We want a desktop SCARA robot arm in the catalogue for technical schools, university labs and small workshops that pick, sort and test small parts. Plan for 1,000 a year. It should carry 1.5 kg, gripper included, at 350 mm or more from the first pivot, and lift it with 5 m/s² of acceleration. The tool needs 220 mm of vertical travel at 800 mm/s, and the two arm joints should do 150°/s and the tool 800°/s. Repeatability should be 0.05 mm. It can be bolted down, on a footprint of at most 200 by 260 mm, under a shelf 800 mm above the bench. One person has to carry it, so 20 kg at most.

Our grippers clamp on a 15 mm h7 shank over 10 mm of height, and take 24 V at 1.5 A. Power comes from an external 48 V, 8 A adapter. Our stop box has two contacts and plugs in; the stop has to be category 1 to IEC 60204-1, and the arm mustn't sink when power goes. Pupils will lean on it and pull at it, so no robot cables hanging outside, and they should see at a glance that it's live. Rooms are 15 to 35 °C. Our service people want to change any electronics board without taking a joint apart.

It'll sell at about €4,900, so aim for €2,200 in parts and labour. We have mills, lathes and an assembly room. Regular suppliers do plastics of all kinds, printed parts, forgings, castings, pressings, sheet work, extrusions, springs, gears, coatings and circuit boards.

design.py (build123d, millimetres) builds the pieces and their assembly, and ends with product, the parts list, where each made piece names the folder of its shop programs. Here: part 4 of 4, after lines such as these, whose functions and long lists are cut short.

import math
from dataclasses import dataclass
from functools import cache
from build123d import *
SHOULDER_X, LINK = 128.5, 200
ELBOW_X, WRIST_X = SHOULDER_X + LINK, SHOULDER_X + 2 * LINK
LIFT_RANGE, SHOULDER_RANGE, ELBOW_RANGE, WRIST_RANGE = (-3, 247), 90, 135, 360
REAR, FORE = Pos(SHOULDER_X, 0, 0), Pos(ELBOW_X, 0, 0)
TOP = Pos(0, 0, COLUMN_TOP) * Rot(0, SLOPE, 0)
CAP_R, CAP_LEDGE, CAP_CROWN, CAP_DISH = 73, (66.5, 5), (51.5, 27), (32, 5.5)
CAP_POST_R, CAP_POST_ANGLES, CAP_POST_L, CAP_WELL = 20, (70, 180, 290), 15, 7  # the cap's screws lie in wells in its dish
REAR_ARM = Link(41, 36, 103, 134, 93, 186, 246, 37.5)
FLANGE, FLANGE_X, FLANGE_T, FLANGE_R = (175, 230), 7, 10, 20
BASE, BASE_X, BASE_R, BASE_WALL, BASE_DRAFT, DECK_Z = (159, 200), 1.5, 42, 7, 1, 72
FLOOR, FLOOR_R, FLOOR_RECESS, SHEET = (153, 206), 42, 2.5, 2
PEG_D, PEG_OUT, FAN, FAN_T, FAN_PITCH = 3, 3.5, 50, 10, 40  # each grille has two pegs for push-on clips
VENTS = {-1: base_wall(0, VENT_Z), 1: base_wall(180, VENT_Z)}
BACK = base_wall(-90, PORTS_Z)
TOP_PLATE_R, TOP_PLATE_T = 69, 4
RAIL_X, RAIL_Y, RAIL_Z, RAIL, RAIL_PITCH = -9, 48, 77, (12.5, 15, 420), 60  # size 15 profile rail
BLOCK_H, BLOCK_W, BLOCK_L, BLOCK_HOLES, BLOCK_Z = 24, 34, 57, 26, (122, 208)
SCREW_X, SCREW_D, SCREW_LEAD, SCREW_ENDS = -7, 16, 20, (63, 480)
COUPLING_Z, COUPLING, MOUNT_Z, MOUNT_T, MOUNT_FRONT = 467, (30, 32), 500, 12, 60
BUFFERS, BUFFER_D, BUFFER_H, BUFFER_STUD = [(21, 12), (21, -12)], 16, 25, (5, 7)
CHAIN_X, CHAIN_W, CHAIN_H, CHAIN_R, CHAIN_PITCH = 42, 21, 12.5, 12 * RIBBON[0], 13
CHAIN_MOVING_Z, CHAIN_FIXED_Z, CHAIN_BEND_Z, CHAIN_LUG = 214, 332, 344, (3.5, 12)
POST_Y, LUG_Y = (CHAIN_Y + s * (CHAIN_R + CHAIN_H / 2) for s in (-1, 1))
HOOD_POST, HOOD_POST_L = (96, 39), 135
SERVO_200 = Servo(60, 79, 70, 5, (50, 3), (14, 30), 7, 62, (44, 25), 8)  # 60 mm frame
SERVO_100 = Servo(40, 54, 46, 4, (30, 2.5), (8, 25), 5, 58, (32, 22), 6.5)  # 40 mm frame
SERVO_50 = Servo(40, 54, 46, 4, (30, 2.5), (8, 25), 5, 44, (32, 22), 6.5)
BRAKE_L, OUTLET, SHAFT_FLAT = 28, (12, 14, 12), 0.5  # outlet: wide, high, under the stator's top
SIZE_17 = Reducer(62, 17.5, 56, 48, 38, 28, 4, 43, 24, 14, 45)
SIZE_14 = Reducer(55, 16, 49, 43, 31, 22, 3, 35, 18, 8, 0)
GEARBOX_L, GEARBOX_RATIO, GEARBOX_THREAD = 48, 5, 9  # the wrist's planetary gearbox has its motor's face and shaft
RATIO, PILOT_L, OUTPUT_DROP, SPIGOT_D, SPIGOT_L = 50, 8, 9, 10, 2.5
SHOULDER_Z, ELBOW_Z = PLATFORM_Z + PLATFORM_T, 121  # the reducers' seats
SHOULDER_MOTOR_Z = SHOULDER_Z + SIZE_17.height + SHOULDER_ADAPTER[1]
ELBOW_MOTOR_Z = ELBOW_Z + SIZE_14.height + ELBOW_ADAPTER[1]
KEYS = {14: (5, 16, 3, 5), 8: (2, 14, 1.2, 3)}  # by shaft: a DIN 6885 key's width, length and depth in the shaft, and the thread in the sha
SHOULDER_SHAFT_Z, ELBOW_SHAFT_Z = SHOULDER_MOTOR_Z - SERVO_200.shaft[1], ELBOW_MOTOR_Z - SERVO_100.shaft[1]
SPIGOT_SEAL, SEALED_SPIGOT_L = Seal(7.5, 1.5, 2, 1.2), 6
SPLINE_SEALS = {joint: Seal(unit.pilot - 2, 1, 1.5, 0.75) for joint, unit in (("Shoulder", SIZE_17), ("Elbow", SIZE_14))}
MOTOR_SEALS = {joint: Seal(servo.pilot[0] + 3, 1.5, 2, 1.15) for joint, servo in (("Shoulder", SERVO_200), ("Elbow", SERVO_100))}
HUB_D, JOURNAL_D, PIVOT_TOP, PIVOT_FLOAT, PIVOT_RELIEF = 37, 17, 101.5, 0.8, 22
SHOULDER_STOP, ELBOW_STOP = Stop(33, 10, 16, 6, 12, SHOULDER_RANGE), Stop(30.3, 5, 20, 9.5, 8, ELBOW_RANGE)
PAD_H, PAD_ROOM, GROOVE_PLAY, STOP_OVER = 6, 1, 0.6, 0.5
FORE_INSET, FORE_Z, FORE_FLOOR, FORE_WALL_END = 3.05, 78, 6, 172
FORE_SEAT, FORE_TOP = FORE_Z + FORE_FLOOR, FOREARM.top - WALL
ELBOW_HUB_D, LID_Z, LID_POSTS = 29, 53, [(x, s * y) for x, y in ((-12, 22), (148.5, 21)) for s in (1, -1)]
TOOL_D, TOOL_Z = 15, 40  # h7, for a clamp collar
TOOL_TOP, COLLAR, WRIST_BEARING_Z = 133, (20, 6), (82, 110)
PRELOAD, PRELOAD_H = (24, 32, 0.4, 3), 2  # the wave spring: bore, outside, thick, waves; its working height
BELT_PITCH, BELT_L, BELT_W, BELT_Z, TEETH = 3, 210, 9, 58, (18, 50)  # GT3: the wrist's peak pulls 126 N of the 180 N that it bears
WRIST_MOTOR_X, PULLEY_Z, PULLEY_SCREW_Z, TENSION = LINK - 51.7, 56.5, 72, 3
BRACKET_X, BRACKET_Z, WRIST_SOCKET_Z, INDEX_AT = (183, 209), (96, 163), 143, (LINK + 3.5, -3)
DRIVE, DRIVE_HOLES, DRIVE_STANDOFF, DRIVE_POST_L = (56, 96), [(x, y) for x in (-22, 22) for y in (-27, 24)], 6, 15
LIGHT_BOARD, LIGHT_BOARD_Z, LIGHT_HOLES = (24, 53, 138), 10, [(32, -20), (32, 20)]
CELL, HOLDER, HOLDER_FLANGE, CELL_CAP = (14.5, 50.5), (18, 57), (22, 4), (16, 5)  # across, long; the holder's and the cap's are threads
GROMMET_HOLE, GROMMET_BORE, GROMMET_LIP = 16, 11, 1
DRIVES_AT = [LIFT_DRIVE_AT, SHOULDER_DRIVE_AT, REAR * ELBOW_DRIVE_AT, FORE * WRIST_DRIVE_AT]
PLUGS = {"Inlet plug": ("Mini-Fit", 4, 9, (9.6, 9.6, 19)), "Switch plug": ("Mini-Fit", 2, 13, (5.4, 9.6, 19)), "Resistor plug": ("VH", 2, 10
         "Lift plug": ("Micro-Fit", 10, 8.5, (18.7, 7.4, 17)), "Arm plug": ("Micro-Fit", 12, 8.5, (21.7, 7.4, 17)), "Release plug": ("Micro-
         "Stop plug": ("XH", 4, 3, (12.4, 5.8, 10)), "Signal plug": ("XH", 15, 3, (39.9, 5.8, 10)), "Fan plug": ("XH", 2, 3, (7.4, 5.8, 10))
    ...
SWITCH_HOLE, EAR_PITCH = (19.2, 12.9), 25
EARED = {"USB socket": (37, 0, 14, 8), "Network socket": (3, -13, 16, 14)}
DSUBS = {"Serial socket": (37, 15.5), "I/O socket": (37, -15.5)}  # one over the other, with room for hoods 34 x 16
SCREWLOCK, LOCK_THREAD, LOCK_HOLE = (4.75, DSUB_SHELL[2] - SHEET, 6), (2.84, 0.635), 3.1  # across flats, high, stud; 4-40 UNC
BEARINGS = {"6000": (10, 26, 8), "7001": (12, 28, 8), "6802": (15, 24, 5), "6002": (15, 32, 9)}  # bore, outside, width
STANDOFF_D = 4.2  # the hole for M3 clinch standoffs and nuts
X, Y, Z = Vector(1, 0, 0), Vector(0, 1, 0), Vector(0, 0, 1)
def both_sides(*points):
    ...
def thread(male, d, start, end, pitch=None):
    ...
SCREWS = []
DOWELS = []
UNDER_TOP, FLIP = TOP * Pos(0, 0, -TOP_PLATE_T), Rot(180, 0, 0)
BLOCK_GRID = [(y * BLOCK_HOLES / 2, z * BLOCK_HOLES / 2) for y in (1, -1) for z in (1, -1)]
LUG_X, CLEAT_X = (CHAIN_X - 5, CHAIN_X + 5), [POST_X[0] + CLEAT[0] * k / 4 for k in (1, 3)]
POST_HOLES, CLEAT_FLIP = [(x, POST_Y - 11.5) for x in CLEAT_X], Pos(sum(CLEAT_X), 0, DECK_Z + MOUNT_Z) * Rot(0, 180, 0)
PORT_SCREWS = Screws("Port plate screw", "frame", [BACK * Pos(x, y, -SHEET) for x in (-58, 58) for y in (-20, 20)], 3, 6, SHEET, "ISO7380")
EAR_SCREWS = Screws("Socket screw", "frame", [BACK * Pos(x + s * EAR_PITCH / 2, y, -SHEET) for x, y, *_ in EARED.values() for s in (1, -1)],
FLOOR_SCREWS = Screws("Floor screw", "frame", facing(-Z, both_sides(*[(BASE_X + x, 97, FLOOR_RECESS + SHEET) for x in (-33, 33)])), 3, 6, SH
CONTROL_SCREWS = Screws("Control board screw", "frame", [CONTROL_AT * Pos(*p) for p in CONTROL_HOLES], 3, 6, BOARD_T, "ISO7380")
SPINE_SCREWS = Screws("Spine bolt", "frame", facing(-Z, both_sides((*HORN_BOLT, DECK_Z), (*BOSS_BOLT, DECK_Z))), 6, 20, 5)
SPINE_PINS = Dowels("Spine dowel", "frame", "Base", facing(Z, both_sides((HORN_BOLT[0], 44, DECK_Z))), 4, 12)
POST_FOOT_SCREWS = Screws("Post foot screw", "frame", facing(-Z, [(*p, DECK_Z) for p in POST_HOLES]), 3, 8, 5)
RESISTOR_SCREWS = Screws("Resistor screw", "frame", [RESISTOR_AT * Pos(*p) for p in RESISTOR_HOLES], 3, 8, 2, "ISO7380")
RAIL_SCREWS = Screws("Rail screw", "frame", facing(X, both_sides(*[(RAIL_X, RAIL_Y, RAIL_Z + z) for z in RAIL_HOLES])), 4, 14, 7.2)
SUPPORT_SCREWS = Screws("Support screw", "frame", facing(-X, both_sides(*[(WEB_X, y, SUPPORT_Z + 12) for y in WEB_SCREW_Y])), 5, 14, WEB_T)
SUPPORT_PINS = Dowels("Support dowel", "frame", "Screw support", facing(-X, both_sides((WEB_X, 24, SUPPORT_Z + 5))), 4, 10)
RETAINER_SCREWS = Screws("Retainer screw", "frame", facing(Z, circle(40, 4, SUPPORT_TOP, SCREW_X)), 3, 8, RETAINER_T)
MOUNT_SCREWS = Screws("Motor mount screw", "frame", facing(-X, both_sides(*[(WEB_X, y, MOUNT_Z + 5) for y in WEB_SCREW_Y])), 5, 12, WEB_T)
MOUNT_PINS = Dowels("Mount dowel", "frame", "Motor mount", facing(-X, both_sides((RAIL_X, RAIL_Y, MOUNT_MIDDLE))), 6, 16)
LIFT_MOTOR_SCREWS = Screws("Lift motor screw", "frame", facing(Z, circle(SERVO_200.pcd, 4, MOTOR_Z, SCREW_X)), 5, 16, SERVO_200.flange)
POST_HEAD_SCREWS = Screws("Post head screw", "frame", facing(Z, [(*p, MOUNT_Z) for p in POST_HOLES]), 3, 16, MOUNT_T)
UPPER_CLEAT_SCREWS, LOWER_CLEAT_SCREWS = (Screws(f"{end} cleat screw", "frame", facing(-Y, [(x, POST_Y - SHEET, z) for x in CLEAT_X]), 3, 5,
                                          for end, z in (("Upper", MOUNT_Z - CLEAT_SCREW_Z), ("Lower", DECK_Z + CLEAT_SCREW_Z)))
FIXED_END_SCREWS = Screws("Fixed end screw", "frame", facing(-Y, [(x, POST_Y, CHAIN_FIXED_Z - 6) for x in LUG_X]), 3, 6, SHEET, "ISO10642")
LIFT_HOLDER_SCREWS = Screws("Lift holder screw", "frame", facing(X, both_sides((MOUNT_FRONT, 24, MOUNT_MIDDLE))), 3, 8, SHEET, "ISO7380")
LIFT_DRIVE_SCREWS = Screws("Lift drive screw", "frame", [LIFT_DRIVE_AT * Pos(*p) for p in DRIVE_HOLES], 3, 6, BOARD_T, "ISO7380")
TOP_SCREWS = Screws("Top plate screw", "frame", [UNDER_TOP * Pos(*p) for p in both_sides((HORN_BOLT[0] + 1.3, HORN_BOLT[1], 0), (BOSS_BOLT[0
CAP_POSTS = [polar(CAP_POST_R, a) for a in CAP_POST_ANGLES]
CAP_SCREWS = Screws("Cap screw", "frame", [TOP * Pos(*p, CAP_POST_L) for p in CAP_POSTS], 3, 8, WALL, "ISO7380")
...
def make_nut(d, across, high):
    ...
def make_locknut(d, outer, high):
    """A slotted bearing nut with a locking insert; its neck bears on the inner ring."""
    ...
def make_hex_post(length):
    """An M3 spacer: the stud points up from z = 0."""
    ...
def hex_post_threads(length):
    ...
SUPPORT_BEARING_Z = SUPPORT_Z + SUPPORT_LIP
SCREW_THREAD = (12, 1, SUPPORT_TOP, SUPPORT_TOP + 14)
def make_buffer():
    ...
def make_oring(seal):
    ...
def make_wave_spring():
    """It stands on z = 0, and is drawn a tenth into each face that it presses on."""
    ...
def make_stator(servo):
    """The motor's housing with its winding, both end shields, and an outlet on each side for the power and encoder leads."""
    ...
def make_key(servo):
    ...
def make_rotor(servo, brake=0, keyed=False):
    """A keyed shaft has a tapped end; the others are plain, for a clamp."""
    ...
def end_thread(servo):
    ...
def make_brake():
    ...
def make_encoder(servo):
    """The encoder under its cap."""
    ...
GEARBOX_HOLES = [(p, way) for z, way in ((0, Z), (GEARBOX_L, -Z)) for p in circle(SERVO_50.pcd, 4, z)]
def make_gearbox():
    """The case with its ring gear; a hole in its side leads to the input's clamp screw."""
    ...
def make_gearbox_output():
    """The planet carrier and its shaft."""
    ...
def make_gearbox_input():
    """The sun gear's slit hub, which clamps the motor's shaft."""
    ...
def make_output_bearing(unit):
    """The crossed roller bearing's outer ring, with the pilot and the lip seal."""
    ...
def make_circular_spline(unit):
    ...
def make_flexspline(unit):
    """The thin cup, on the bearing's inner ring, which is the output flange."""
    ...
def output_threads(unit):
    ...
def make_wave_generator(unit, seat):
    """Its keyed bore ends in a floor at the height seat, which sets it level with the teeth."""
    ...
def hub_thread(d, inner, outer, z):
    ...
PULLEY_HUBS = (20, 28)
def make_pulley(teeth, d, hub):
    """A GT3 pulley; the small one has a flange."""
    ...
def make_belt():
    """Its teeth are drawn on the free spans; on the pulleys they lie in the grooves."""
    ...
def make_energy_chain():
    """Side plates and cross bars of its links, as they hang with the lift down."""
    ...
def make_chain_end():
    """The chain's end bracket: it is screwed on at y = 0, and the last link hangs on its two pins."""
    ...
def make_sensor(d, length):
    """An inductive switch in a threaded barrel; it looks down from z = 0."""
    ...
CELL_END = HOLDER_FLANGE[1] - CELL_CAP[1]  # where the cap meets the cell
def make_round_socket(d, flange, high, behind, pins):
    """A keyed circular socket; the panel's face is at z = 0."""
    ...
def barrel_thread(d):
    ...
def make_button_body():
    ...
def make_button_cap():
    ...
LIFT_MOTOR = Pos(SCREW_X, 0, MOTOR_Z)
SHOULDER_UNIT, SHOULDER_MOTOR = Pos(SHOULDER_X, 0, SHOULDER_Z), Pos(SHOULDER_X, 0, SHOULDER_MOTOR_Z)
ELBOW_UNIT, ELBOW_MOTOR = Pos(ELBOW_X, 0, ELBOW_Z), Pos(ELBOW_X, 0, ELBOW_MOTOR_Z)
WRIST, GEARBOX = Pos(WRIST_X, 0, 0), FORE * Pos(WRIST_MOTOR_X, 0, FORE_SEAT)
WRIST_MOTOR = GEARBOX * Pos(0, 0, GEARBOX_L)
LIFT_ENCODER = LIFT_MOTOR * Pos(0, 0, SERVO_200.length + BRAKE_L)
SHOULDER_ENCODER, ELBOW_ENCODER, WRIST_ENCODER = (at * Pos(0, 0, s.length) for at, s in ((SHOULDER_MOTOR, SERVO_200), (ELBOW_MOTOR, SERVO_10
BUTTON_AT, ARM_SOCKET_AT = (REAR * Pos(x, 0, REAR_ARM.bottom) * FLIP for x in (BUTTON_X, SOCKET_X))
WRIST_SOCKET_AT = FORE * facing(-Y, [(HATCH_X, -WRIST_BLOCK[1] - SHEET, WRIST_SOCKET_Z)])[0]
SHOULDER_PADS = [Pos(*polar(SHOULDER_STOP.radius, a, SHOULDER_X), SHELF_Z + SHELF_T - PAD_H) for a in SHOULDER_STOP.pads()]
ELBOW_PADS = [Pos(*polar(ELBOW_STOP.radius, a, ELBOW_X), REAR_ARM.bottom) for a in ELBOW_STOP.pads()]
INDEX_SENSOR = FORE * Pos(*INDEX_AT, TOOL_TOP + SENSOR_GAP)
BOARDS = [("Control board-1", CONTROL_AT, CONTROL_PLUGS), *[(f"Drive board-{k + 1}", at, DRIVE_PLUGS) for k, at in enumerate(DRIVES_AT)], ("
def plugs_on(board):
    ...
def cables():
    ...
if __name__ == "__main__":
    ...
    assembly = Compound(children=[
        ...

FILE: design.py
        make_motor_mount(),  # Motor mount-1
        LIFT_MOTOR * make_stator(SERVO_200),  # Lift motor-1
        LIFT_MOTOR * make_rotor(SERVO_200, BRAKE_L),  # Lift rotor-1
        LIFT_MOTOR * Pos(0, 0, SERVO_200.length) * make_brake(),  # Lift brake-1
        LIFT_ENCODER * make_encoder(SERVO_200),  # Lift encoder-1
        *[Pos(*p, z) * way * make_buffer() for z, way in ((DECK_Z, Rot()), (MOUNT_Z, FLIP)) for p in BUFFERS],  # Buffer
        make_chain_post(),  # Chain post-1
        *[p * make_post_cleat() for p in (Pos(), CLEAT_FLIP)],  # Post cleat
        make_energy_chain(),  # Energy chain-1
        *[p * make_chain_end() for p in (Pos(CHAIN_X, POST_Y, CHAIN_FIXED_Z) * Rot(0, 0, 180), Pos(CHAIN_X, LUG_Y, CHAIN_MOVING_Z))],  # Chain end
        TOP * make_top_plate(),  # Top plate-1
        *[UNDER_TOP * Pos(*p) * make_ring(3, STANDOFF_D, TOP_PLATE_T + LIGHT_BOARD_Z) for p in LIGHT_HOLES],  # Light standoff
        *[TOP * Pos(*p) * FLIP * make_hex_post(CAP_POST_L) for p in CAP_POSTS],  # Cap post
        TOP * make_cap(),  # Cap-1
        TOP * Pos(0, 0, CAP_CROWN[1] - CAP_DISH[1]) * make_cap_disc(),  # Cap disc-1
        TOP * make_light_guide(),  # Light guide-1
        make_front_panel(),  # Front panel-1
        make_left_shell(),  # Left shell-1
        make_right_shell(),  # Right shell-1
        make_carriage_plate(),  # Carriage plate-1
        make_nut_housing(),  # Nut housing-1
        make_chain_bracket(),  # Chain bracket-1
        make_shoulder_bracket(),  # Shoulder bracket-1
        make_shelf(),  # Shelf-1
        SHOULDER_UNIT * make_output_bearing(SIZE_17),  # Shoulder output bearing-1
        SHOULDER_UNIT * make_circular_spline(SIZE_17),  # Shoulder circular spline-1
        SHOULDER_UNIT * make_flexspline(SIZE_17),  # Shoulder flexspline-1
        SHOULDER_UNIT * make_wave_generator(SIZE_17, SHOULDER_SHAFT_Z - SHOULDER_Z),  # Shoulder wave generator-1
        SHOULDER_MOTOR * make_key(SERVO_200),  # Shoulder key-1
        SHOULDER_MOTOR * Pos(0, 0, -MOTOR_SEALS["Shoulder"].deep / 2) * make_oring(MOTOR_SEALS["Shoulder"]),  # Shoulder motor seal-1
        SHOULDER_UNIT * Pos(0, 0, SIZE_17.height + SPLINE_SEALS["Shoulder"].deep / 2) * make_oring(SPLINE_SEALS["Shoulder"]),  # Shoulder spline seal-1
        *[p * Pos(0, 0, SPIGOT_L + SPIGOT_SEAL.wide / 2 - OUTPUT_DROP) * make_oring(SPIGOT_SEAL) for p in (SHOULDER_UNIT, ELBOW_UNIT)],  # Hub seal
        make_shoulder_adapter(),  # Shoulder adapter-1
        SHOULDER_MOTOR * make_stator(SERVO_200),  # Shoulder motor-1
        SHOULDER_MOTOR * make_rotor(SERVO_200, keyed=True),  # Shoulder rotor-1
        SHOULDER_ENCODER * make_encoder(SERVO_200),  # Shoulder encoder-1
        *[p * make_ring(0, SHOULDER_STOP.pad, PAD_H) for p in SHOULDER_PADS],  # Shoulder stop pad
        make_shoulder_cover(),  # Shoulder cover-1
        *[Pos(*p) * FLIP * make_insert(6) for p in both_sides((*HOOD_POST, SHOULDER_Z + HOOD_POST_L))],  # Cover insert
        *[Pos(*p) * make_hex_post(HOOD_POST_L) for p in both_sides((*HOOD_POST, SHOULDER_Z + HOOD_POST_L))],  # Cover post
        REAR * Pos(0, 0, PIVOT_TOP - BEARINGS["6802"][2]) * make_bearing_ring("6802", False),  # Shelf bearing inner ring-1
        REAR * Pos(0, 0, PIVOT_TOP - BEARINGS["6802"][2]) * make_bearing_ring("6802", True),  # Shelf bearing outer ring-1
        REAR * make_shoulder_hub(),  # Shoulder hub-1
        REAR * make_rear_frame(),  # Rear arm frame-1
        REAR * make_rear_plate(),  # Rear arm plate-1
        REAR * Pos(SHOULDER_STOP.radius, 0, REAR_ARM.bottom - SHOULDER_STOP.out) * make_dowel(SHOULDER_STOP.pin, SHOULDER_STOP.length),  # Shoulder stop pin-1
        *[p * make_ring(0, ELBOW_STOP.pad, PAD_H) for p in ELBOW_PADS],  # Elbow stop pad
        ELBOW_UNIT * make_output_bearing(SIZE_14),  # Elbow output bearing-1
        ELBOW_UNIT * make_circular_spline(SIZE_14),  # Elbow circular spline-1
        ELBOW_UNIT * make_flexspline(SIZE_14),  # Elbow flexspline-1
        ELBOW_UNIT * make_wave_generator(SIZE_14, ELBOW_SHAFT_Z - ELBOW_Z),  # Elbow wave generator-1
        ELBOW_MOTOR * make_key(SERVO_100),  # Elbow key-1
        ELBOW_MOTOR * Pos(0, 0, -MOTOR_SEALS["Elbow"].deep / 2) * make_oring(MOTOR_SEALS["Elbow"]),  # Elbow motor seal-1
        ELBOW_UNIT * Pos(0, 0, SIZE_14.height + SPLINE_SEALS["Elbow"].deep / 2) * make_oring(SPLINE_SEALS["Elbow"]),  # Elbow spline seal-1
        FORE * make_elbow_adapter(),  # Elbow adapter-1
        ELBOW_MOTOR * make_stator(SERVO_100),  # Elbow motor-1
        ELBOW_MOTOR * make_rotor(SERVO_100, keyed=True),  # Elbow rotor-1
        ELBOW_ENCODER * make_encoder(SERVO_100),  # Elbow encoder-1
        BUTTON_AT * make_button_body(),  # Teach button-1
        BUTTON_AT * make_button_cap(),  # Teach button cap-1
        ARM_SOCKET_AT * make_round_socket(12, 14, 8, 15, 8),  # Arm socket-1
        REAR * make_rear_cover(),  # Rear arm cover-1
        REAR * make_rear_cap(),  # Rear arm cap-1
        FORE * make_elbow_hub(),  # Elbow hub-1
        FORE * make_fore_frame(),  # Forearm frame-1
        FORE * Pos(ELBOW_STOP.radius, 0, FORE_TOP + ELBOW_STOP.out - ELBOW_STOP.length) * make_dowel(ELBOW_STOP.pin, ELBOW_STOP.length),  # Elbow stop pin-1
        GEARBOX * make_gearbox(),  # Wrist gearbox-1
        GEARBOX * make_gearbox_output(),  # Wrist gearbox output-1
        GEARBOX * make_gearbox_input(),  # Wrist gearbox input-1
        WRIST_MOTOR * make_stator(SERVO_50),  # Wrist motor-1
        WRIST_MOTOR * make_rotor(SERVO_50),  # Wrist rotor-1
        WRIST_ENCODER * make_encoder(SERVO_50),  # Wrist encoder-1
        *[h * Pos(0, 0, -0.8) * make_ring(4.3, 9, 0.8) for h in GEARBOX_SCREWS.heads],  # Gearbox washer
        FORE * Pos(WRIST_MOTOR_X, 0, 0) * make_pulley(TEETH[0], SERVO_50.shaft[0], PULLEY_HUBS[0]),  # Motor pulley-1
        WRIST * make_pulley(TEETH[1], TOOL_D, PULLEY_HUBS[1]),  # Wrist pulley-1
        FORE * make_belt(),  # Belt-1
        WRIST * make_tool_shaft(),  # Tool shaft-1
        *[WRIST * Pos(0, 0, z) * make_bearing_ring("6002", False) for z in WRIST_BEARING_Z],  # Wrist bearing inner ring
        *[WRIST * Pos(0, 0, z) * make_bearing_ring("6002", True) for z in WRIST_BEARING_Z],  # Wrist bearing outer ring
        WRIST * Pos(0, 0, WRIST_BEARING_Z[1] - PRELOAD_H) * make_wave_spring(),  # Preload spring-1
        WRIST * Pos(0, 0, WRIST_BEARING_Z[1]) * FLIP * make_inner_spacer(),  # Inner spacer-1
        FORE * make_wrist_block(),  # Wrist block-1
        WRIST * Pos(0, 0, TOOL_THREAD[2]) * make_locknut(14, 24, 8),  # Shaft locknut-1
        FORE * make_wrist_bracket(),  # Wrist bracket-1
        WRIST_SOCKET_AT * make_round_socket(8, 11, 4, 12, 4),  # Tool socket-1
        WRIST_SOCKET_AT * Pos(0, 0, -SHEET - 2.5) * make_nut(8, 10, 2.5),  # Tool socket nut-1
        INDEX_SENSOR * make_sensor(5, 30),  # Index sensor-1
        FORE * Pos(*INDEX_AT, BRACKET_Z[1] - SHEET - 2) * make_nut(5, 7, 2),  # Sensor nut-1
        FORE * make_fore_cover(),  # Forearm cover-1
        FORE * make_fore_cap(),  # Forearm cap-1
        FORE * make_hatch(),  # Hatch-1
        *[FORE * Pos(*p, FORE_Z) * make_hex_post(FORE_Z - LID_Z - SHEET) for p in LID_POSTS],  # Lid post
        FORE * make_lid(),  # Forearm lid-1
        *SPINE_PINS.placed(),  # Spine dowel
        *SUPPORT_PINS.placed(),  # Support dowel
        *MOUNT_PINS.placed(),  # Mount dowel
        *BRACKET_PINS.placed(),  # Bracket dowel
        *SHOULDER_SEAT_PIN.placed(),  # Shoulder seat dowel
        *SHOULDER_ADAPTER_PIN.placed(),  # Shoulder adapter dowel
        *SHELF_PINS.placed(),  # Shelf dowel
        *SHOULDER_OUTPUT_PIN.placed(),  # Shoulder output dowel
        *SHOULDER_FRAME_PIN.placed(),  # Shoulder frame dowel
        *ELBOW_SEAT_PIN.placed(),  # Elbow seat dowel
        *ELBOW_ADAPTER_PIN.placed(),  # Elbow adapter dowel
        *ELBOW_OUTPUT_PIN.placed(),  # Elbow output dowel
        *ELBOW_FRAME_PIN.placed(),  # Elbow frame dowel
        *PORT_SCREWS.placed(),  # Port plate screw
        *EAR_SCREWS.placed(),  # Socket screw
        *FLOOR_SCREWS.placed(),  # Floor screw
        *CONTROL_SCREWS.placed(),  # Control board screw
        *SPINE_SCREWS.placed(),  # Spine bolt
        *POST_FOOT_SCREWS.placed(),  # Post foot screw
        *RESISTOR_SCREWS.placed(),  # Resistor screw
        *RAIL_SCREWS.placed(),  # Rail screw
        *SUPPORT_SCREWS.placed(),  # Support screw
        *RETAINER_SCREWS.placed(),  # Retainer screw
        *MOUNT_SCREWS.placed(),  # Motor mount screw
        *LIFT_MOTOR_SCREWS.placed(),  # Lift motor screw
        *POST_HEAD_SCREWS.placed(),  # Post head screw

        *UPPER_CLEAT_SCREWS.placed(),  # Upper cleat screw
        *LOWER_CLEAT_SCREWS.placed(),  # Lower cleat screw
        *FIXED_END_SCREWS.placed(),  # Fixed end screw
        *LIFT_HOLDER_SCREWS.placed(),  # Lift holder screw
        *LIFT_DRIVE_SCREWS.placed(),  # Lift drive screw
        *TOP_SCREWS.placed(),  # Top plate screw
        *CAP_SCREWS.placed(),  # Cap screw
        *LIGHT_SCREWS.placed(),  # Light board screw
        *PANEL_HEAD_SCREWS.placed(),  # Panel head screw
        *PANEL_FOOT_SCREWS.placed(),  # Panel foot screw
        *SHELL_SCREWS.placed(),  # Shell screw
        *SHELL_FOOT_SCREWS.placed(),  # Shell foot screw
        *BLOCK_SCREWS.placed(),  # Block screw
        *NUT_SCREWS.placed(),  # Nut screw
        *HOUSING_SCREWS.placed(),  # Nut housing screw
        *BRACKET_SCREWS.placed(),  # Bracket bolt
        *LUG_SCREWS.placed(),  # Chain bracket screw
        *MOVING_END_SCREWS.placed(),  # Moving end screw
        *SHOULDER_SCREWS.placed(),  # Shoulder reducer screw
        *SHOULDER_MOTOR_SCREWS.placed(),  # Shoulder motor screw
        *SHOULDER_HOLDER_SCREWS.placed(),  # Shoulder holder screw
        *SHOULDER_DRIVE_SCREWS.placed(),  # Shoulder drive screw
        *HOOD_SCREWS.placed(),  # Shoulder cover screw
        *SHELF_SCREWS.placed(),  # Shelf screw
        *HUB_SCREWS.placed(),  # Shoulder hub screw
        *REAR_PLATE_SCREWS.placed(),  # Rear arm plate screw
        *ELBOW_HOLDER_SCREWS.placed(),  # Elbow holder screw
        *ELBOW_DRIVE_SCREWS.placed(),  # Elbow drive screw
        *ELBOW_SCREWS.placed(),  # Elbow reducer screw
        *ELBOW_MOTOR_SCREWS.placed(),  # Elbow motor screw
        *REAR_COVER_SCREWS.placed(),  # Rear arm cover screw
        *ELBOW_HUB_SCREWS.placed(),  # Elbow hub screw
        *WRIST_SCREWS.placed(),  # Wrist block screw
        *GEARBOX_SCREWS.placed(),  # Gearbox screw
        *WRIST_MOTOR_SCREWS.placed(),  # Wrist motor screw
        *WRIST_DRIVE_SCREWS.placed(),  # Wrist drive screw
        *SENSOR_BRACKET_SCREWS.placed(),  # Wrist bracket screw
        *FORE_COVER_SCREWS.placed(),  # Forearm cover screw
        *LID_SCREWS.placed(),  # Lid screw
        *SHOULDER_END_SCREW.placed(),  # Shoulder generator screw
        *ELBOW_END_SCREW.placed(),  # Elbow generator screw
        *PINION_SET.placed(),  # Motor pulley set screw
        *PULLEY_SET.placed(),  # Wrist pulley set screw
    ])

    def of(name, count=1, first=1):
        return [f"{name}-{k}" for k in range(first, first + count)]

    def ones(*names):
        return [f"{name}-1" for name in names]

    def put(copies, way, travel):
        return {"put": copies, "from": [round(v, 5) for v in way], "travel": travel}

    def out_of(place):
        return place.z_axis.direction

    def made(folder, material, finish, **more):
        return {"folder": folder, "material": material, "finish": finish, **more}

    def bought(name, grams, finish="steel", material="steel", **more):
        return {"bought": name, "grams": grams, "finish": finish, "material": material, **more}

    def motor(joint, name, grams, keyed=None):
        name += ", shaft seal, " + "keyed shaft with tapped end, " * bool(keyed) + "and power and encoder leads"
        parts = (("motor", "black paint", "aluminium"), ("rotor", "steel", "steel"), ("encoder", "dark grey plastic", "plastic"), ("brake", "dark grey paint", "steel"))
        found = {f"{joint} {part}": bought(name, g, finish, material) for (part, finish, material), g in zip(parts, grams)}
        if keyed:
            wide, long, *_ = KEYS[keyed.shaft[0]]
            found[f"{joint} rotor"]["threads"] = end_thread(keyed)
            found[f"{joint} key"] = bought(f"parallel key DIN 6885 A {wide} x {wide} x {long}", round(wide**2 * long / 137, 1))
        return found

    def reducer(joint, size, unit, grams):
        name = f"strain wave reducer size {size}, {RATIO}:1, flat unit with crossed roller bearing, lip seal and case O-ring; keyed, stepped input bore"
        return {f"{joint} {part}": bought(name, g, threads=t) for part, g, t in zip(REDUCER_PARTS, grams, ([], [], output_threads(unit), []))}

    def oring(seal):
        return {"bought": f"ORING {seal.bore:g}x{seal.cord:g}", "material": "rubber NBR"}

    def bearing(name, size):
        return {f"{name} {which} ring": size for which in ("inner", "outer")}

    def rings(name, k=1):
        return [f"{name} {which} ring-{k}" for which in ("inner", "outer")]

    def unit(joint, parts):
        return [f"{joint} {part}-1" for part in parts]

    def drive(k):
        return [f"Drive board-{k}", *plugs_on(f"Drive board-{k}")]

    def standoffs(k):
        return of("Drive standoff", 4, 4 * k - 3)

    MOTOR_PARTS, REDUCER_PARTS = ("motor", "rotor", "encoder"), ("output bearing", "circular spline", "flexspline", "wave generator")
    ALLOY, SHEET_ALLOY, STEEL, COVER = "aluminium 6061-T6", "aluminium 5052-H32", "steel DC01", "PC-ABS"
    WHITE, BLACK, ANODISED, SHIELDING = "#f1f1ed plastic", "#232426 plastic", "black anodised", "#2b2c2e paint"
    EARS = [thread(False, 3, (s * EAR_PITCH / 2, 0, 0), (s * EAR_PITCH / 2, 0, -5)) for s in (1, -1)]
    DSUB_EARS = [thread(False, LOCK_THREAD[0], (s * EAR_PITCH / 2, 0, 0), (s * EAR_PITCH / 2, 0, -5), LOCK_THREAD[1]) for s in (1, -1)]
    SCREW_SET = f"ball screw {SCREW_D} x {SCREW_LEAD} with flanged nut and wipers, ends machined"
    THRUST, CHAIN = "angular contact ball bearing 7001, 12 x 28 x 8", f"energy chain {CHAIN_W} x {CHAIN_H}, bend radius {CHAIN_R:g}; its end brackets have brass M3 inserts and a comb for cable ties"
    WRIST_GEARS = f"planetary gearbox {GEARBOX_RATIO}:1, 40 mm frame, 6 N m, with clamp input"
    BUTTON, RELEASE = "push button M12, momentary, 24 V 1 A", "push button M12, momentary, two poles, 24 V 1 A"
    UP, DOWN, CAP_UP = Z, -Z, out_of(TOP)

    pieces = {
        "Base": made("base", "aluminium A356", "#232426 paint"),
        "Right vent": made("right_vent", "ABS", BLACK),
        "Left vent": made("left_vent", "ABS", BLACK),
        "Port plate": made("port_plate", STEEL, "#232426 paint"),
        "Floor plate": made("floor_plate", SHEET_ALLOY, "aluminium"),
        "Spine": made("spine", "aluminium 6063-T6", ANODISED),
        "Screw support": made("screw_support", ALLOY, "aluminium"),
        "Bearing retainer": made("bearing_retainer", STEEL, "zinc steel"),
        "Motor mount": made("motor_mount", ALLOY, "aluminium"),
        **{f"{joint} holder": made(f"{joint.lower()}_holder", SHEET_ALLOY, "aluminium") for joint in ("Lift", "Shoulder", "Elbow")},
        "Chain post": made("chain_post", STEEL, "blackened steel"),
        "Post cleat": made("post_cleat", STEEL, "blackened steel"),
        "Top plate": made("top_plate", SHEET_ALLOY, "aluminium"),
        "Cap": made("cap", COVER, BLACK),
        "Cap disc": made("cap_disc", "PC", BLACK),
        "Light guide": made("light_guide", "PC", "#2f62ff plastic"),
        "Front panel": made("front_panel", COVER, BLACK),
        "Left shell": made("left_shell", COVER, WHITE, inside=SHIELDING),
        "Right shell": made("right_shell", COVER, WHITE, inside=SHIELDING),
        "Carriage plate": made("carriage_plate", ALLOY, ANODISED),
        "Nut housing": made("nut_housing", ALLOY, "aluminium"),
        "Chain bracket": made("chain_bracket", STEEL, "blackened steel"),
        "Shoulder bracket": made("shoulder_bracket", ALLOY, ANODISED),
        "Shelf": made("shelf", ALLOY, ANODISED),
        "Shoulder adapter": made("shoulder_adapter", ALLOY, "aluminium"),
        "Shoulder cover": made("shoulder_cover", COVER, WHITE),
        "Shoulder hub": made("shoulder_hub", ALLOY, "aluminium"),
        "Rear arm frame": made("rear_arm_frame", ALLOY, "aluminium"),
        "Rear arm plate": made("rear_arm_plate", SHEET_ALLOY, "aluminium"),
        "Elbow adapter": made("elbow_adapter", ALLOY, "aluminium"),
        "Rear arm cover": made("rear_arm_cover", COVER, WHITE),
        "Rear arm cap": made("rear_arm_cap", COVER, WHITE),
        "Elbow hub": made("elbow_hub", ALLOY, "aluminium"),
        "Forearm frame": made("forearm_frame", ALLOY, "aluminium"),
        "Wrist block": made("wrist_block", ALLOY, "aluminium"),
        "Inner spacer": made("inner_spacer", ALLOY, "aluminium"),
        "Tool shaft": made("tool_shaft", "stainless steel 303", "stainless steel", threads=[thread(True, TOOL_THREAD[0], (0, 0, TOOL_THREAD[2] + 0.5), (0, 0, TOOL_THREAD[3]), TOOL_THREAD[1])]),
        "Wrist bracket": made("wrist_bracket", STEEL, "zinc steel"),
        "Forearm cover": made("forearm_cover", COVER, WHITE),
        "Forearm cap": made("forearm_cap", COVER, WHITE),
        "Hatch": made("hatch", COVER, WHITE),
        "Forearm lid": made("forearm_lid", SHEET_ALLOY, "#f1f1ed paint"),
        "Control board": made("control_board", "FR4", "green plastic"),
        "Drive board": made("drive_board", "FR4", "green plastic"),
        "Light board": made("light_board", "FR4", "green plastic"),
        **motor("Lift", "servo motor 48 V 200 W 0.64 N m, 60 mm frame, with 24 V brake 1.3 N m, 17-bit absolute encoder", (640, 230, 60, 380)),
        **motor("Shoulder", "servo motor 48 V 200 W 0.64 N m, 60 mm frame, with 17-bit absolute encoder", (640, 210, 60), SERVO_200),
        **motor("Elbow", "servo motor 48 V 100 W 0.32 N m, 40 mm frame, with 17-bit absolute encoder", (330, 90, 35), SERVO_100),
        **motor("Wrist", "servo motor 48 V 50 W 0.16 N m, 40 mm frame, with 17-bit absolute encoder", (240, 65, 35)),
        "Wrist gearbox": bought(WRIST_GEARS, 160, "aluminium", "aluminium",
                                threads=[thread(False, SERVO_50.screw, p, Vector(p) + way * GEARBOX_THREAD) for p, way in GEARBOX_HOLES]),
        "Wrist gearbox output": bought(WRIST_GEARS, 45),
        "Wrist gearbox input": bought(WRIST_GEARS, 25),
        **reducer("Shoulder", 17, SIZE_17, (140, 130, 120, 70)),
        **reducer("Elbow", 14, SIZE_14, (115, 105, 85, 45)),
        "Hub seal": oring(SPIGOT_SEAL),
        **{f"{joint} {where} seal": oring(seal) for where, seals in (("motor", MOTOR_SEALS), ("spline", SPLINE_SEALS)) for joint, seal in seals.items()},
        "Rail": bought(f"profile rail size {RAIL[1]}, {RAIL[2]} long", 525),
        "Guide block": bought("preloaded guide block size 15 with wipers", 150, threads=[thread(False, 4, (BLOCK_H, *p), (BLOCK_H - 6, *p)) for p in BLOCK_GRID]),
        "Ball screw": bought(SCREW_SET, 600, threads=[thread(True, SCREW_THREAD[0], (0, 0, SCREW_THREAD[2]), (0, 0, SCREW_THREAD[3]), SCREW_THREAD[1])]),
        "Ball nut": bought(SCREW_SET, 220),
        "Coupling": bought("disc coupling 30 x 32 with clamp hubs, bores 10 and 14", 50, "aluminium", "aluminium"),
        "Screw locknut": bought("bearing locknut M12x1 with locking insert", 16, "blackened steel", threads=[thread(False, 12, (0, 0, 0), (0, 0, 10), 1)]),
        "Shaft locknut": bought("bearing locknut M14x1 with locking insert", 16, "blackened steel", threads=[thread(False, 14, (0, 0, 0), (0, 0, 8), 1)]),
        **bearing("Foot bearing", {"bought": "BEARING 6000"}),
        "Thrust bearing inner ring": bought(THRUST, 6),
        "Thrust bearing outer ring": bought(THRUST, 15),
        **bearing("Shelf bearing", {"bought": "BEARING 6802"}),
        **bearing("Wrist bearing", {"bought": "BEARING 6002"}),
        "Preload spring": bought(f"wave spring washer {PRELOAD[1]} x {PRELOAD[0]} x {PRELOAD[2]} for ball bearings, free height 3.8, 89 N at {PRELOAD_H}", 1.1, "blackened steel", "spring steel", flexible=True),
        "Motor pulley": bought(f"timing pulley GT3, 3 mm pitch, {TEETH[0]} teeth, bore 8", 10, "aluminium", "aluminium", threads=hub_thread(3, 8, PULLEY_HUBS[0], PULLEY_SCREW_Z)),
        "Wrist pulley": bought(f"timing pulley GT3, 3 mm pitch, {TEETH[1]} teeth, bore 15", 56, "aluminium", "aluminium", threads=hub_thread(4, TOOL_D, PULLEY_HUBS[1], PULLEY_SCREW_Z)),
        "Belt": bought(f"timing belt GT3, 3 mm pitch, {BELT_L} x {BELT_W}", 5, "black rubber", "rubber"),
        "Buffer": bought(f"polyurethane buffer {BUFFER_D} x {BUFFER_H}, 90 Shore A, with M5 stud", 9, "black rubber", "rubber",
                         threads=[thread(True, BUFFER_STUD[0], (0, 0, 0), (0, 0, -BUFFER_STUD[1]))]),
        **{f"{joint} stop pad": bought(f"polyurethane pad {stop.pad} x {PAD_H}, {hardness}", grams, "black rubber", "rubber")
           for joint, stop, hardness, grams in (("Shoulder", SHOULDER_STOP, "55 Shore D", 0.8), ("Elbow", ELBOW_STOP, "95 Shore A", 0.4))},
        "Energy chain": bought(CHAIN, 16, "black plastic", "PA6"),
        "Chain end": bought(CHAIN, 2, "black plastic", "PA6", threads=[thread(False, 3, (x - CHAIN_X, 0, -CHAIN_LUG[1] / 2), (x - CHAIN_X, -CHAIN_LUG[0], -CHAIN_LUG[1] / 2)) for x in LUG_X]),
        "Index sensor": bought("inductive sensor M5x0.5 x 30, 1.5 mm, PNP, 10 to 30 V", 5, threads=[thread(True, 5, (0, 0, 0), (0, 0, 30), 0.5)]),
        "Fan": bought("fan 50 x 50 x 10, 24 V 1.5 W", 18, "black plastic", "plastic"),
        "Vent clip": bought(f"push-on clip for a {PEG_D} mm peg", 0.1, "blackened steel", "spring steel"),
        "Braking resistor": bought("aluminium-clad resistor 6.8 ohm 50 W, with a 130 C thermal cut-out in series, 10 A at 60 V DC", 34, "brass", "aluminium"),
        "Cell holder": bought("panel holder M18 for one AA cell, with spring contact and leads", 9, "black plastic", "PA6",
                              threads=[*barrel_thread(HOLDER[0]), thread(False, CELL_CAP[0], (0, 0, HOLDER_FLANGE[1]), (0, 0, CELL_END - 1.5), 1)]),
        "Cell cap": bought("screw cap M16x1 with contact, for the cell holder", 3, "black plastic", "PA6", threads=[thread(True, CELL_CAP[0], (0, 0, HOLDER_FLANGE[1]), (0, 0, CELL_END), 1)]),
        "Cell holder nut": bought("panel nut M18x1", 3, threads=[thread(False, HOLDER[0], (0, 0, 0), (0, 0, 3), 1)]),
        "Encoder cell": bought("lithium cell ER14505, size AA, 3.6 V 2.4 Ah", 18, "#5a3f94 plastic"),
        "Top grommet": bought(f"rubber grommet for a {GROMMET_HOLE} hole in a {TOP_PLATE_T} wall", 1, "black rubber", "rubber"),
        "Power inlet": bought("circular power socket M16, 4 pins, 60 V 12 A", 16, threads=barrel_thread(16)),
        "Stop socket": bought("circular socket M12, 4 pins, for the emergency stop", 9, threads=barrel_thread(12)),
        "Arm socket": bought("circular socket M12, 8 pins, 24 V 2 A", 9, "black plastic", "plastic", threads=barrel_thread(12)),
        "Tool socket": bought("circular socket M8, 4 pins, 24 V 2 A", 5, threads=barrel_thread(8)),
        "Inlet nut": bought("panel nut M16x1", 2, threads=[thread(False, 16, (0, 0, 0), (0, 0, 3), 1)]),
        "Panel nut": bought("panel nut M12x1", 1.5, threads=[thread(False, 12, (0, 0, 0), (0, 0, 3), 1)]),
        "Tool socket nut": bought("panel nut M8x1", 1, threads=[thread(False, 8, (0, 0, 0), (0, 0, 2.5), 1)]),
        "Sensor nut": bought("sensor locknut M5x0.5", 0.4, threads=[thread(False, 5, (0, 0, 0), (0, 0, 2), 0.5)]),
        "Power switch": bought("rocker switch for a 19.2 x 12.9 hole, 10 A at 48 V DC", 5, "black plastic", "PA6"),
        "USB socket": bought("USB panel socket with ears", 8, "black plastic", "plastic", threads=EARS),
        "Serial socket": bought("D-sub socket, 9 pins, RS-232, with 4-40 ears", 8, threads=DSUB_EARS),
        "I/O socket": bought("high-density D-sub socket, 15 pins, 24 V inputs and outputs, with 4-40 ears", 8, threads=DSUB_EARS),
        "Screwlock": bought("D-sub female screwlock, 4-40 UNC", 0.7, "nickel", "brass",
                            threads=[thread(True, LOCK_THREAD[0], (0, 0, 0), (0, 0, -SCREWLOCK[2]), LOCK_THREAD[1]), thread(False, LOCK_THREAD[0], (0, 0, SCREWLOCK[1]), (0, 0, 0.7), LOCK_THREAD[1])]),
        "Network socket": bought("RJ45 panel socket with ears and magnetics", 10, "black plastic", "plastic", threads=EARS),
        "Teach button": bought(BUTTON, 6, "black plastic", "plastic", threads=barrel_thread(12)),
        "Teach button cap": bought(BUTTON, 1, "#b3170f plastic", "plastic"),
        "Release button": bought(RELEASE, 6, "black plastic", "plastic", threads=barrel_thread(12)),
        "Release button cap": bought(RELEASE, 1, "#e0b010 plastic", "plastic"),
        **{name: bought(f"{series} header and plug, {pins} pins, {amperes} A", round(math.prod(size) / 700, 1), "white plastic", "PA6") for name, (series, pins, amperes, size) in PLUGS.items()},
        **{f"{name} post": bought(f"hexagon spacer M3 x {length}, male-female", grams, metal, metal, threads=hex_post_threads(length)) for name, length, grams, metal in (
            ("Cover", HOOD_POST_L, 9, "aluminium"), ("Lid", FORE_Z - LID_Z - SHEET, 4, "brass"), ("Drive", DRIVE_POST_L, 3, "brass"), ("Cap", CAP_POST_L, 3, "brass"))},
        **{name: {"bought": size} for name, size in (
            ("Cover insert", "INSERT M3x6"), ("Control standoff", "STANDOFF M3x8"), ("Light standoff", f"STANDOFF M3x{TOP_PLATE_T + LIGHT_BOARD_Z}"), ("Drive standoff", f"STANDOFF M3x{DRIVE_STANDOFF}"),
            ("Gearbox washer", "ISO7089 M4"))},
        **{f"{joint} stop pin": bought(f"hardened dowel pin ISO 8734 {stop.pin} x {stop.length}", grams) for joint, stop, grams in (("Shoulder", SHOULDER_STOP, 10), ("Elbow", ELBOW_STOP, 3))},
        **{dowels.name: dowels.bought() for dowels in DOWELS},
        **{screws.name: {"bought": screws.size, **({"finish": "stainless steel"} if screws.kind == "ISO10642" else {})} for screws in SCREWS},
    }

    bodies = {
        "frame": ["Spine-1", "Base-1"],
        "lift screw": ones("Ball screw", "Foot bearing inner ring", "Screw locknut", "Coupling", "Lift rotor") + of("Thrust bearing inner ring", 2),
        "carriage": ones("Carriage plate", "Nut housing", "Ball nut", "Chain bracket", "Shoulder bracket", "Shelf", "Shoulder output bearing", "Shoulder circular spline",
                         "Shoulder adapter", "Shoulder motor", "Shoulder encoder", "Shoulder holder", "Shoulder cover", "Shelf bearing outer ring", "Shoulder motor seal", "Shoulder spline seal")
        + of("Guide block", 4) + of("Chain end", 1, 2) + of("Shoulder stop pad", 2) + of("Cover insert", 2) + of("Cover post", 2) + drive(2) + standoffs(2),
        "shoulder rotor": ones("Shoulder rotor", "Shoulder key", "Shoulder wave generator"),
        "rear arm": ones("Rear arm frame", "Rear arm plate", "Shoulder flexspline", "Shoulder hub", "Shelf bearing inner ring", "Shoulder stop pin", "Elbow output bearing",
                         "Elbow circular spline", "Elbow adapter", "Elbow motor", "Elbow encoder", "Elbow holder", "Teach button", "Teach button cap", "Arm socket",
                         "Rear arm cover", "Rear arm cap", "Hub seal", "Elbow motor seal", "Elbow spline seal")
        + of("Elbow stop pad", 2) + of("Panel nut", 2, 3) + drive(3) + standoffs(3),
        "elbow rotor": ones("Elbow rotor", "Elbow key", "Elbow wave generator"),
        "forearm": ones("Forearm frame", "Elbow flexspline", "Elbow hub", "Elbow stop pin", "Wrist gearbox", "Wrist motor", "Wrist encoder", "Belt", "Preload spring", "Wrist block",
                        "Wrist bracket", "Tool socket", "Tool socket nut", "Index sensor", "Sensor nut", "Forearm cover", "Forearm cap", "Hatch", "Forearm lid")
        + of("Hub seal", 1, 2) + of("Gearbox washer", 4) + of("Wrist bearing outer ring", 2) + of("Lid post", 4) + of("Drive post", 4) + drive(4),
        "wrist rotor": ones("Wrist rotor", "Wrist gearbox input"),
        "wrist pinion": ones("Wrist gearbox output", "Motor pulley"),
        "tool": ones("Tool shaft", "Wrist pulley", "Inner spacer", "Shaft locknut") + of("Wrist bearing inner ring", 2),
    }
    for fixings in SCREWS + DOWELS:
        bodies[fixings.body] += fixings.copies

    def hinge(name, on, moves, x, z, limit=None):
        return {"name": name, "type": "hinge", "on": on, "moves": moves, "at": [x, 0, z], "axis": [0, 0, 1], **({"range": [-limit, limit]} if limit else {})}

    def board_group(name, board, way):
        return {"group": name, "steps": [{"put": [board]}, put(plugs_on(board), way, 25)]}

    def group(name, first, *steps):
        return {"group": name, "steps": [{"put": first}, *steps]}

    def held_drive(k, joint, screws):
        """A drive on its holder."""
        way = out_of(DRIVES_AT[k - 1])
        return group(f"{joint} holder", ones(f"{joint} holder"), put(standoffs(k), -way, 10), board_group(f"drive {k}", f"Drive board-{k}", way), put([f"@drive {k}"], way, 15), *screws.steps())

    def geared_motor(joint, pin, screws, end_screw):
        """A motor on its adapter, with the wave generator fixed to its shaft."""
        adapter = group(f"{joint} adapter", ones(f"{joint} adapter"), pin.step(), put(ones(f"{joint} motor seal"), UP, 5), put(ones(f"{joint} spline seal"), DOWN, 8))
        return [adapter, group(f"{joint} motor", unit(joint, MOTOR_PARTS), put(ones(f"{joint} key"), -Y, 8), put([f"@{joint} adapter"], DOWN, 35), *screws.steps(),
                               put(ones(f"{joint} wave generator"), DOWN, 30), *end_screw.steps())]

    BEHIND, RIGHT, LEFT = out_of(BACK), out_of(VENTS[-1]), out_of(VENTS[1])
    # The arm is built from its tip inward. Each length of the flat cable is laid in its spiral and plugged in at its lower end while that link is
    # open; the other end goes up through the next link's window or notch. Each cover closes over finished wiring.
    order = [
        # the column, with rails and ball screw
        {"put": ["Spine-1"]}, put(of("Rail", 2), X, 20), *RAIL_SCREWS.steps(), put(of("Guide block", 2), UP, 420), put(of("Guide block", 2, 3), UP, 340),
        group("support", ones("Screw support"), SUPPORT_PINS.step()),
        group("screw", ones("Ball screw", "Ball nut"), put(ones("Nut housing"), UP, 370), *NUT_SCREWS.steps(), put(rings("Foot bearing"), DOWN, 12), put(["@support"], UP, 60),
              put(rings("Thrust bearing"), UP, 55), put(rings("Thrust bearing", 2), UP, 45), put(ones("Bearing retainer"), UP, 35), *RETAINER_SCREWS.steps(),
              put(ones("Screw locknut"), UP, 35), put(ones("Coupling"), UP, 20)),
        put(["@screw"], X, 70), *SUPPORT_SCREWS.steps(),
        group("plate", ones("Carriage plate"), BRACKET_PINS.step()), put(["@plate"], X, 30), *BLOCK_SCREWS.steps(), *HOUSING_SCREWS.steps(),
        put(ones("Chain bracket"), X, 30), *LUG_SCREWS.steps(),
        group("mount", ones("Motor mount"), MOUNT_PINS.step(), put(of("Buffer", 2, 3), DOWN, 10)), put(["@mount"], X, 60), *MOUNT_SCREWS.steps(),
        put(unit("Lift", (*MOTOR_PARTS, "brake")), UP, 190), *LIFT_MOTOR_SCREWS.steps(),

        group("post", ones("Chain post"), put(of("Post cleat", 1, 2), -Y, 10), *UPPER_CLEAT_SCREWS.steps(), put(ones("Energy chain") + of("Chain end", 2), Y, 15), *FIXED_END_SCREWS.steps()),
        put(["@post"], X, 50), *POST_HEAD_SCREWS.steps(), *MOVING_END_SCREWS.steps(),
        # the lift's drive, top and front
        held_drive(1, "Lift", LIFT_DRIVE_SCREWS), put(["@Lift holder"], X, 35), *LIFT_HOLDER_SCREWS.steps(),
        group("top", ones("Top plate"), put(of("Light standoff", 2), -CAP_UP, 18), put(ones("Top grommet"), CAP_UP, 10), put(of("Cap post", 3), CAP_UP, 10)),
        put(["@top"], CAP_UP, 20), *TOP_SCREWS.steps(), board_group("light", "Light board-1", CAP_UP), put(["@light"], CAP_UP, 15), *LIGHT_SCREWS.steps(),
        group("cap", ones("Cap"), put(ones("Light guide"), TOP.x_axis.direction, 60)), put(["@cap"], CAP_UP, 30), *CAP_SCREWS.steps(), put(ones("Cap disc"), CAP_UP, 10),
        put(ones("Front panel"), TOP.x_axis.direction, 40), *PANEL_HEAD_SCREWS.steps(),
        # forearm with the wrist and its drive
        group("elbow hub", ones("Elbow hub"), put(of("Hub seal", 1, 2), UP, 6), ELBOW_OUTPUT_PIN.step(), ELBOW_FRAME_PIN.step()),
        group("spindle", ones("Tool shaft"), put(rings("Wrist bearing"), UP, 55), put(ones("Inner spacer"), UP, 45)),
        group("wrist gears", ones("Wrist gearbox", "Wrist gearbox output", "Wrist gearbox input"), put(unit("Wrist", MOTOR_PARTS), UP, 30), *WRIST_MOTOR_SCREWS.steps()),
        group("sensor bracket", ones("Wrist bracket"), put(ones("Tool socket"), -Y, 15), put(ones("Tool socket nut"), Y, 30), put(ones("Index sensor"), UP, 32), put(ones("Sensor nut"), DOWN, 30)),
        board_group("drive 4", "Drive board-4", UP),
        group("forearm", ones("Forearm frame"), put(ones("Elbow stop pin"), UP, 15), put(["@elbow hub"], UP, 25),
              put(["@spindle"], UP, 65), put(ones("Wrist block"), UP, 55), *WRIST_SCREWS.steps(),
              put(ones("Preload spring"), UP, 30), put(rings("Wrist bearing", 2), UP, 28), put(ones("Shaft locknut"), UP, 18), put(ones("Wrist pulley"), DOWN, 40), *PULLEY_SET.steps(),
              put(["@wrist gears"], UP, 45), put(of("Gearbox washer", 4), DOWN, 25), *GEARBOX_SCREWS.steps(), put(ones("Motor pulley"), DOWN, 20), *PINION_SET.steps(),
              {"put": ["Belt-1"], "in_place": "wound"},  # an endless belt: it is slipped over the pulleys, and the gearbox slid back
              put(["@sensor bracket"], -Y, 30), *SENSOR_BRACKET_SCREWS.steps(), put(of("Lid post", 4) + of("Drive post", 4), DOWN, 10),
              put(["@drive 4"], DOWN, 30), *WRIST_DRIVE_SCREWS.steps(),
              put(ones("Forearm cover"), UP, 150), *FORE_COVER_SCREWS.steps(), put(ones("Hatch"), -Y, 12), put(ones("Forearm cap"), UP, 15)),
        # rear arm with the elbow and its drive
        group("shoulder hub", ones("Shoulder hub"), put(ones("Hub seal"), UP, 6), SHOULDER_OUTPUT_PIN.step(), SHOULDER_FRAME_PIN.step()),
        *geared_motor("Elbow", ELBOW_ADAPTER_PIN, ELBOW_MOTOR_SCREWS, ELBOW_END_SCREW), held_drive(3, "Elbow", ELBOW_DRIVE_SCREWS),
        group("rear arm", ones("Rear arm frame"), put(ones("Shoulder stop pin") + of("Elbow stop pad", 2), DOWN, 20), ELBOW_SEAT_PIN.step(), put(["@shoulder hub"], UP, 35),
              put(ones("Teach button", "Teach button cap"), DOWN, 20), put(ones("Arm socket"), DOWN, 20), put(of("Panel nut", 2, 3), UP, 20),
              put(unit("Elbow", REDUCER_PARTS[:3]), UP, 25), put(["@Elbow motor"], UP, 25), *ELBOW_SCREWS.steps(),
              put(["@forearm"], DOWN, 25), *ELBOW_HUB_SCREWS.steps(), put(ones("Forearm lid"), DOWN, 20), *LID_SCREWS.steps(),
              put(ones("Rear arm plate"), UP, 10), *REAR_PLATE_SCREWS.steps(), put(["@Elbow holder"], UP, 110), *ELBOW_HOLDER_SCREWS.steps(),
              put(ones("Rear arm cover"), UP, 140), *REAR_COVER_SCREWS.steps(), put(ones("Rear arm cap"), UP, 15)),
        # shoulder
        group("bracket", ones("Shoulder bracket"), SHELF_PINS.step(), SHOULDER_SEAT_PIN.step()), put(["@bracket"], X, 60), *BRACKET_SCREWS.steps(),
        *geared_motor("Shoulder", SHOULDER_ADAPTER_PIN, SHOULDER_MOTOR_SCREWS, SHOULDER_END_SCREW),
        put(unit("Shoulder", REDUCER_PARTS[:3]), UP, 35), put(["@Shoulder motor"], UP, 30), *SHOULDER_SCREWS.steps(),
        put(["@rear arm"], DOWN, 25), *HUB_SCREWS.steps(),
        group("shelf", ones("Shelf"), put(rings("Shelf bearing"), UP, 10), put(of("Shoulder stop pad", 2), UP, 10)), put(["@shelf"], DOWN, 35), *SHELF_SCREWS.steps(),
        held_drive(2, "Shoulder", SHOULDER_DRIVE_SCREWS), put(["@Shoulder holder"], -Y, 70), *SHOULDER_HOLDER_SCREWS.steps(),
        group("hood", ones("Shoulder cover"), put(of("Cover insert", 2), DOWN, 160), put(of("Cover post", 2), DOWN, 160)), put(["@hood"], UP, 160), *HOOD_SCREWS.steps(),
        # the base is fitted out, and bolted under the column
        group("ports", ones("Port plate"), put(ones("Power inlet", "Stop socket", "Power switch"), BEHIND, 22), put(ones("Release button", "Release button cap"), BEHIND, 22),
              put(ones("Cell holder"), BEHIND, 62), put(ones("Inlet nut") + of("Panel nut", 2), -BEHIND, 20), put(ones("Cell holder nut"), -BEHIND, 58),
              put(ones(*EARED, *DSUBS), -BEHIND, 22), *EAR_SCREWS.steps(), put(of("Screwlock", 4), BEHIND, 10)),
        group("base", ones("Base"), SPINE_PINS.step(), put(of("Buffer", 2), UP, 15), put(ones("Right vent"), RIGHT, 25), put(ones("Left vent"), LEFT, 25),
              put(ones("Fan"), -RIGHT, 20), put(of("Vent clip", 2), -RIGHT, 10), put(of("Vent clip", 2, 3), -LEFT, 10),
              put(ones("Braking resistor"), DOWN, 25), *RESISTOR_SCREWS.steps(), put(ones("Post cleat"), UP, 15), *POST_FOOT_SCREWS.steps()),
        put(["@base"], DOWN, 30), *SPINE_SCREWS.steps(), *LOWER_CLEAT_SCREWS.steps(), *PANEL_FOOT_SCREWS.steps(), put(["@ports"], BEHIND, 62), *PORT_SCREWS.steps(),
        group("floor", ones("Floor plate"), put(of("Control standoff", 6), DOWN, 12), board_group("control", "Control board-1", UP), put(["@control"], UP, 15), *CONTROL_SCREWS.steps()),
        put(["@floor"], DOWN, 35), *FLOOR_SCREWS.steps(), put(ones("Encoder cell"), BEHIND, 60), put(ones("Cell cap"), BEHIND, 10),
        put(ones("Left shell"), Y, 80), put(ones("Right shell"), -Y, 80), *SHELL_SCREWS.steps(), *SHELL_FOOT_SCREWS.steps(),
    ]

    joins = [
        *[[pin, f"{dowels.holder}-1", "press"] for dowels in DOWELS for pin in dowels.copies],
        ["Shoulder stop pin-1", "Rear arm frame-1", "press"], ["Elbow stop pin-1", "Forearm frame-1", "press"],
        *[[pad, "Shelf-1", "glue"] for pad in of("Shoulder stop pad", 2)], *[[pad, "Rear arm frame-1", "glue"] for pad in of("Elbow stop pad", 2)],
        *[[s, "Floor plate-1", "press"] for s in of("Control standoff", 6)], *[[s, "Top plate-1", "press"] for s in of("Light standoff", 2)],
        *[[s, f"{joint} holder-1", "press"] for k, joint in enumerate(("Lift", "Shoulder", "Elbow"), 1) for s in standoffs(k)],
        *[[s, "Shoulder cover-1", "press"] for s in of("Cover insert", 2)],  # the inserts are melted in with a hot tip
        *[[clip, vent, "clamp"] for clip, vent in zip(of("Vent clip", 4), ["Right vent-1"] * 2 + ["Left vent-1"] * 2)],
        ["Foot bearing inner ring-1", "Ball screw-1", "press"], ["Shelf bearing outer ring-1", "Shelf-1", "press"],
        ["Coupling-1", "Ball screw-1", "clamp"], ["Coupling-1", "Lift rotor-1", "clamp"], ["Wrist gearbox input-1", "Wrist rotor-1", "clamp"],
        *[["Energy chain-1", end, "snap"] for end in of("Chain end", 2)], *[[f"{link} cap-1", f"{link} cover-1", "snap"] for link in ("Rear arm", "Forearm")],
        ["Light guide-1", "Cap-1", "glue"], ["Cap disc-1", "Cap-1", "glue"], ["Hatch-1", "Forearm cover-1", "snap"], ["Power switch-1", "Port plate-1", "snap"],
        ["Top grommet-1", "Top plate-1", "snap"],
        # only the header is soldered; the plug on the cable latches into it and is drawn as one with it
        *[[plug, board, "solder"] for board, _, _ in BOARDS for plug in plugs_on(board)],
    ]

    product = {
        "name": "Desktop SCARA robot arm",
        "yearly": 1000,
        "pieces": pieces,
        "bodies": bodies,
        "joins": joins,
        "joints": [
            {"name": "lift", "type": "slide", "on": "frame", "moves": "carriage", "at": [RAIL_X, RAIL_Y, BLOCK_Z[0]], "axis": [0, 0, 1], "range": list(LIFT_RANGE)},
            hinge("lift screw", "frame", "lift screw", SCREW_X, SUPPORT_BEARING_Z + 8),
            hinge("shoulder", "carriage", "rear arm", SHOULDER_X, SHOULDER_Z - 5, SHOULDER_RANGE),
            hinge("shoulder rotor", "carriage", "shoulder rotor", SHOULDER_X, SHOULDER_MOTOR_Z + 5),
            hinge("elbow", "rear arm", "forearm", ELBOW_X, ELBOW_Z - 5, ELBOW_RANGE),
            hinge("elbow rotor", "rear arm", "elbow rotor", ELBOW_X, ELBOW_MOTOR_Z + 5),
            hinge("wrist", "forearm", "tool", WRIST_X, FORE_TOP, WRIST_RANGE),
            hinge("wrist pinion", "forearm", "wrist pinion", ELBOW_X + WRIST_MOTOR_X, FORE_SEAT + 5),
            hinge("wrist rotor", "forearm", "wrist rotor", ELBOW_X + WRIST_MOTOR_X, FORE_SEAT + GEARBOX_L + 5),
        ],
        "stops": [{"joint": "lift", "at": end, "between": ["Carriage plate-1", buffer]} for end, buffer in zip(LIFT_RANGE, ("Buffer-1", "Buffer-3"))],
        "couples": [
            {"follows": "lift screw", "drive": "lift", "ratio": -360 / SCREW_LEAD, "between": ["Ball screw-1", "Ball nut-1"], "unit": True},
            {"follows": "shoulder rotor", "drive": "shoulder", "ratio": -RATIO, "between": ["Shoulder wave generator-1", "Shoulder flexspline-1"], "unit": True},
            {"follows": "elbow rotor", "drive": "elbow", "ratio": -RATIO, "between": ["Elbow wave generator-1", "Elbow flexspline-1"], "unit": True},
            {"follows": "wrist pinion", "drive": "wrist", "between": ["Motor pulley-1", "Wrist pulley-1"], "belt": "Belt-1"},
            {"follows": "wrist rotor", "drive": "wrist pinion", "ratio": GEARBOX_RATIO, "between": ["Wrist gearbox input-1", "Wrist gearbox output-1"], "unit": True},
        ],
        # The lift's peak is what 9 A gives; shoulder and elbow are limited to their reducers' ratings, and the wrist to 70 % of its belt's.
        "drives": [
            {"joint": "lift", "by": ["Lift motor-1", "Lift rotor-1"], "rated": 180, "peak": 280, "speed": 1000, "brake": True},
            {"joint": "shoulder", "by": ["Shoulder motor-1", "Shoulder rotor-1"], "rated": 11, "peak": 23, "speed": 180},
            {"joint": "elbow", "by": ["Elbow motor-1", "Elbow rotor-1"], "rated": 3.7, "peak": 12, "speed": 180},
            {"joint": "wrist", "by": ["Wrist motor-1", "Wrist rotor-1"], "rated": 1.8, "peak": 3, "speed": 1000},
        ],
        "tools": [{"on": "Tool shaft-1", "at": [WRIST_X, 0, TOOL_Z], "payload_kg": 1.5}],
        "slings": [["Energy chain-1", "frame", "carriage"]],
        # Rails   48 V 8 A: the separate adapter, through the inlet (J1), the 10 A fuse and the switch (J2); no mains enters
        #         48 V drive bus: through an ideal diode, which keeps braking energy from the adapter and the converters, and K1 and K2 in series
        #         (20 A at 60 V DC each), to the lift (J4) and, over a 5 A fuse, to the arm (J5). K1 closes first, and the bus charges through
        #         a PTC across K2; the controller checks each contact for a weld. The chopper holds the bus to 51 V, and the drives trip at 55
        #         24 V 3 A and 3.3 V 1.5 A: a converter for each, from the 48 V. The user's 24 V 2 A has an electronic fuse, and USB a 5 V 0.5 A converter
        #         Each drive makes 5 V (encoder) and 3.3 V from the bus. The cell (J13) keeps the encoders' turn counts; it is changed from
        #         behind, and a capacitor stands in for four minutes
        # Stop    category 1, two channels (stop socket, J6). When a contact opens, the controller brakes all axes under power, which takes 0.1 s;
        #         after 0.3 s that channel's timer, which has no software, drops its stop line. Line 1 feeds K1's coil, every drive's 12 V for its
        #         gates, and the lift brake's coil; line 2 feeds K2's coil, and the logic gates that enable the bridges and the brake's switch.
        #         Either alone takes the torque off and closes the brake; the relays close again only when both lines have been seen to drop
        # Release while it is held, the button on the port plate (J14) puts 24 V straight on the lift brake's coil (J7 of drive 1), with the stop
        #         pressed and the drives dead; the arm, 91 N, is then lifted by hand. With no mains, a 24 V battery on pin 15 of the I/O socket feeds it
        # Bus     48 V, 0 V, CAN, cell and both stop lines. To the lift, a round cable with 1 mm2 supply cores. Along the arm, a flat flex
        #         cable 15 x 1.5 with 0.5 mm2 supply cores and the tool's 24 V, two inputs and two outputs, in three lengths between J1 and J2
        #         of the drives: it rolls at 12 thicknesses in the chain and breathes at 10 or more in the spirals. The last plugs end the CAN
        # Drives  board 1 lift (9 A peak, 0.75 mm2), 2 shoulder (6 A, 0.75 mm2), 3 elbow (5 A, 0.5 mm2), 4 wrist (4 A, 0.5 mm2), each beside
        #         its motor: power lead J3, with the lift's brake (24 V 0.3 A), and encoder lead J4
        # Others  drive 3: arm socket J5, teach button J6; drive 4: tool socket J5, index sensor J6. Control board: braking resistor J3 (380 W at
        #         51 V, behind a slow 3 A fuse and its cut-out), network J7, USB J8, RS-232 J9, 24 V inputs and short-proof outputs J10, fan J11, light J12
        "cables": cables(),  # their ties, their sleeves in the ways and the flat cable's folds are left out
        "order": order,
        "show": [
            {"move": {"lift": 150, "shoulder": -20, "elbow": -50}, "seconds": 1},
            {"move": {"lift": 20, "shoulder": -45, "elbow": -80, "wrist": 90}, "seconds": 1},
            {"move": {"lift": 240}, "seconds": 0.7},
            {"move": {"shoulder": 65, "elbow": 85, "wrist": -270}, "seconds": 1.5},
            {"move": {"lift": 20}, "seconds": 0.7},
            {"move": {"lift": 130, "shoulder": 30, "elbow": 40, "wrist": -90}, "seconds": 0.7},
            {"move": {"lift": 0, "shoulder": 0, "elbow": 0, "wrist": 0}, "seconds": 0.8},
        ],
        "stands": False,
        "mounted": ["Base-1"],
        "spec": {"grams": 15700, "size": [641, FLANGE[1], 684], "volts": 48, "watts": 350,
                 "loads": [{"on": "Tool shaft-1", "newtons": 22, "way": [0, 0, -1], "at": [WRIST_X, 0, TOOL_Z]}]},
    }
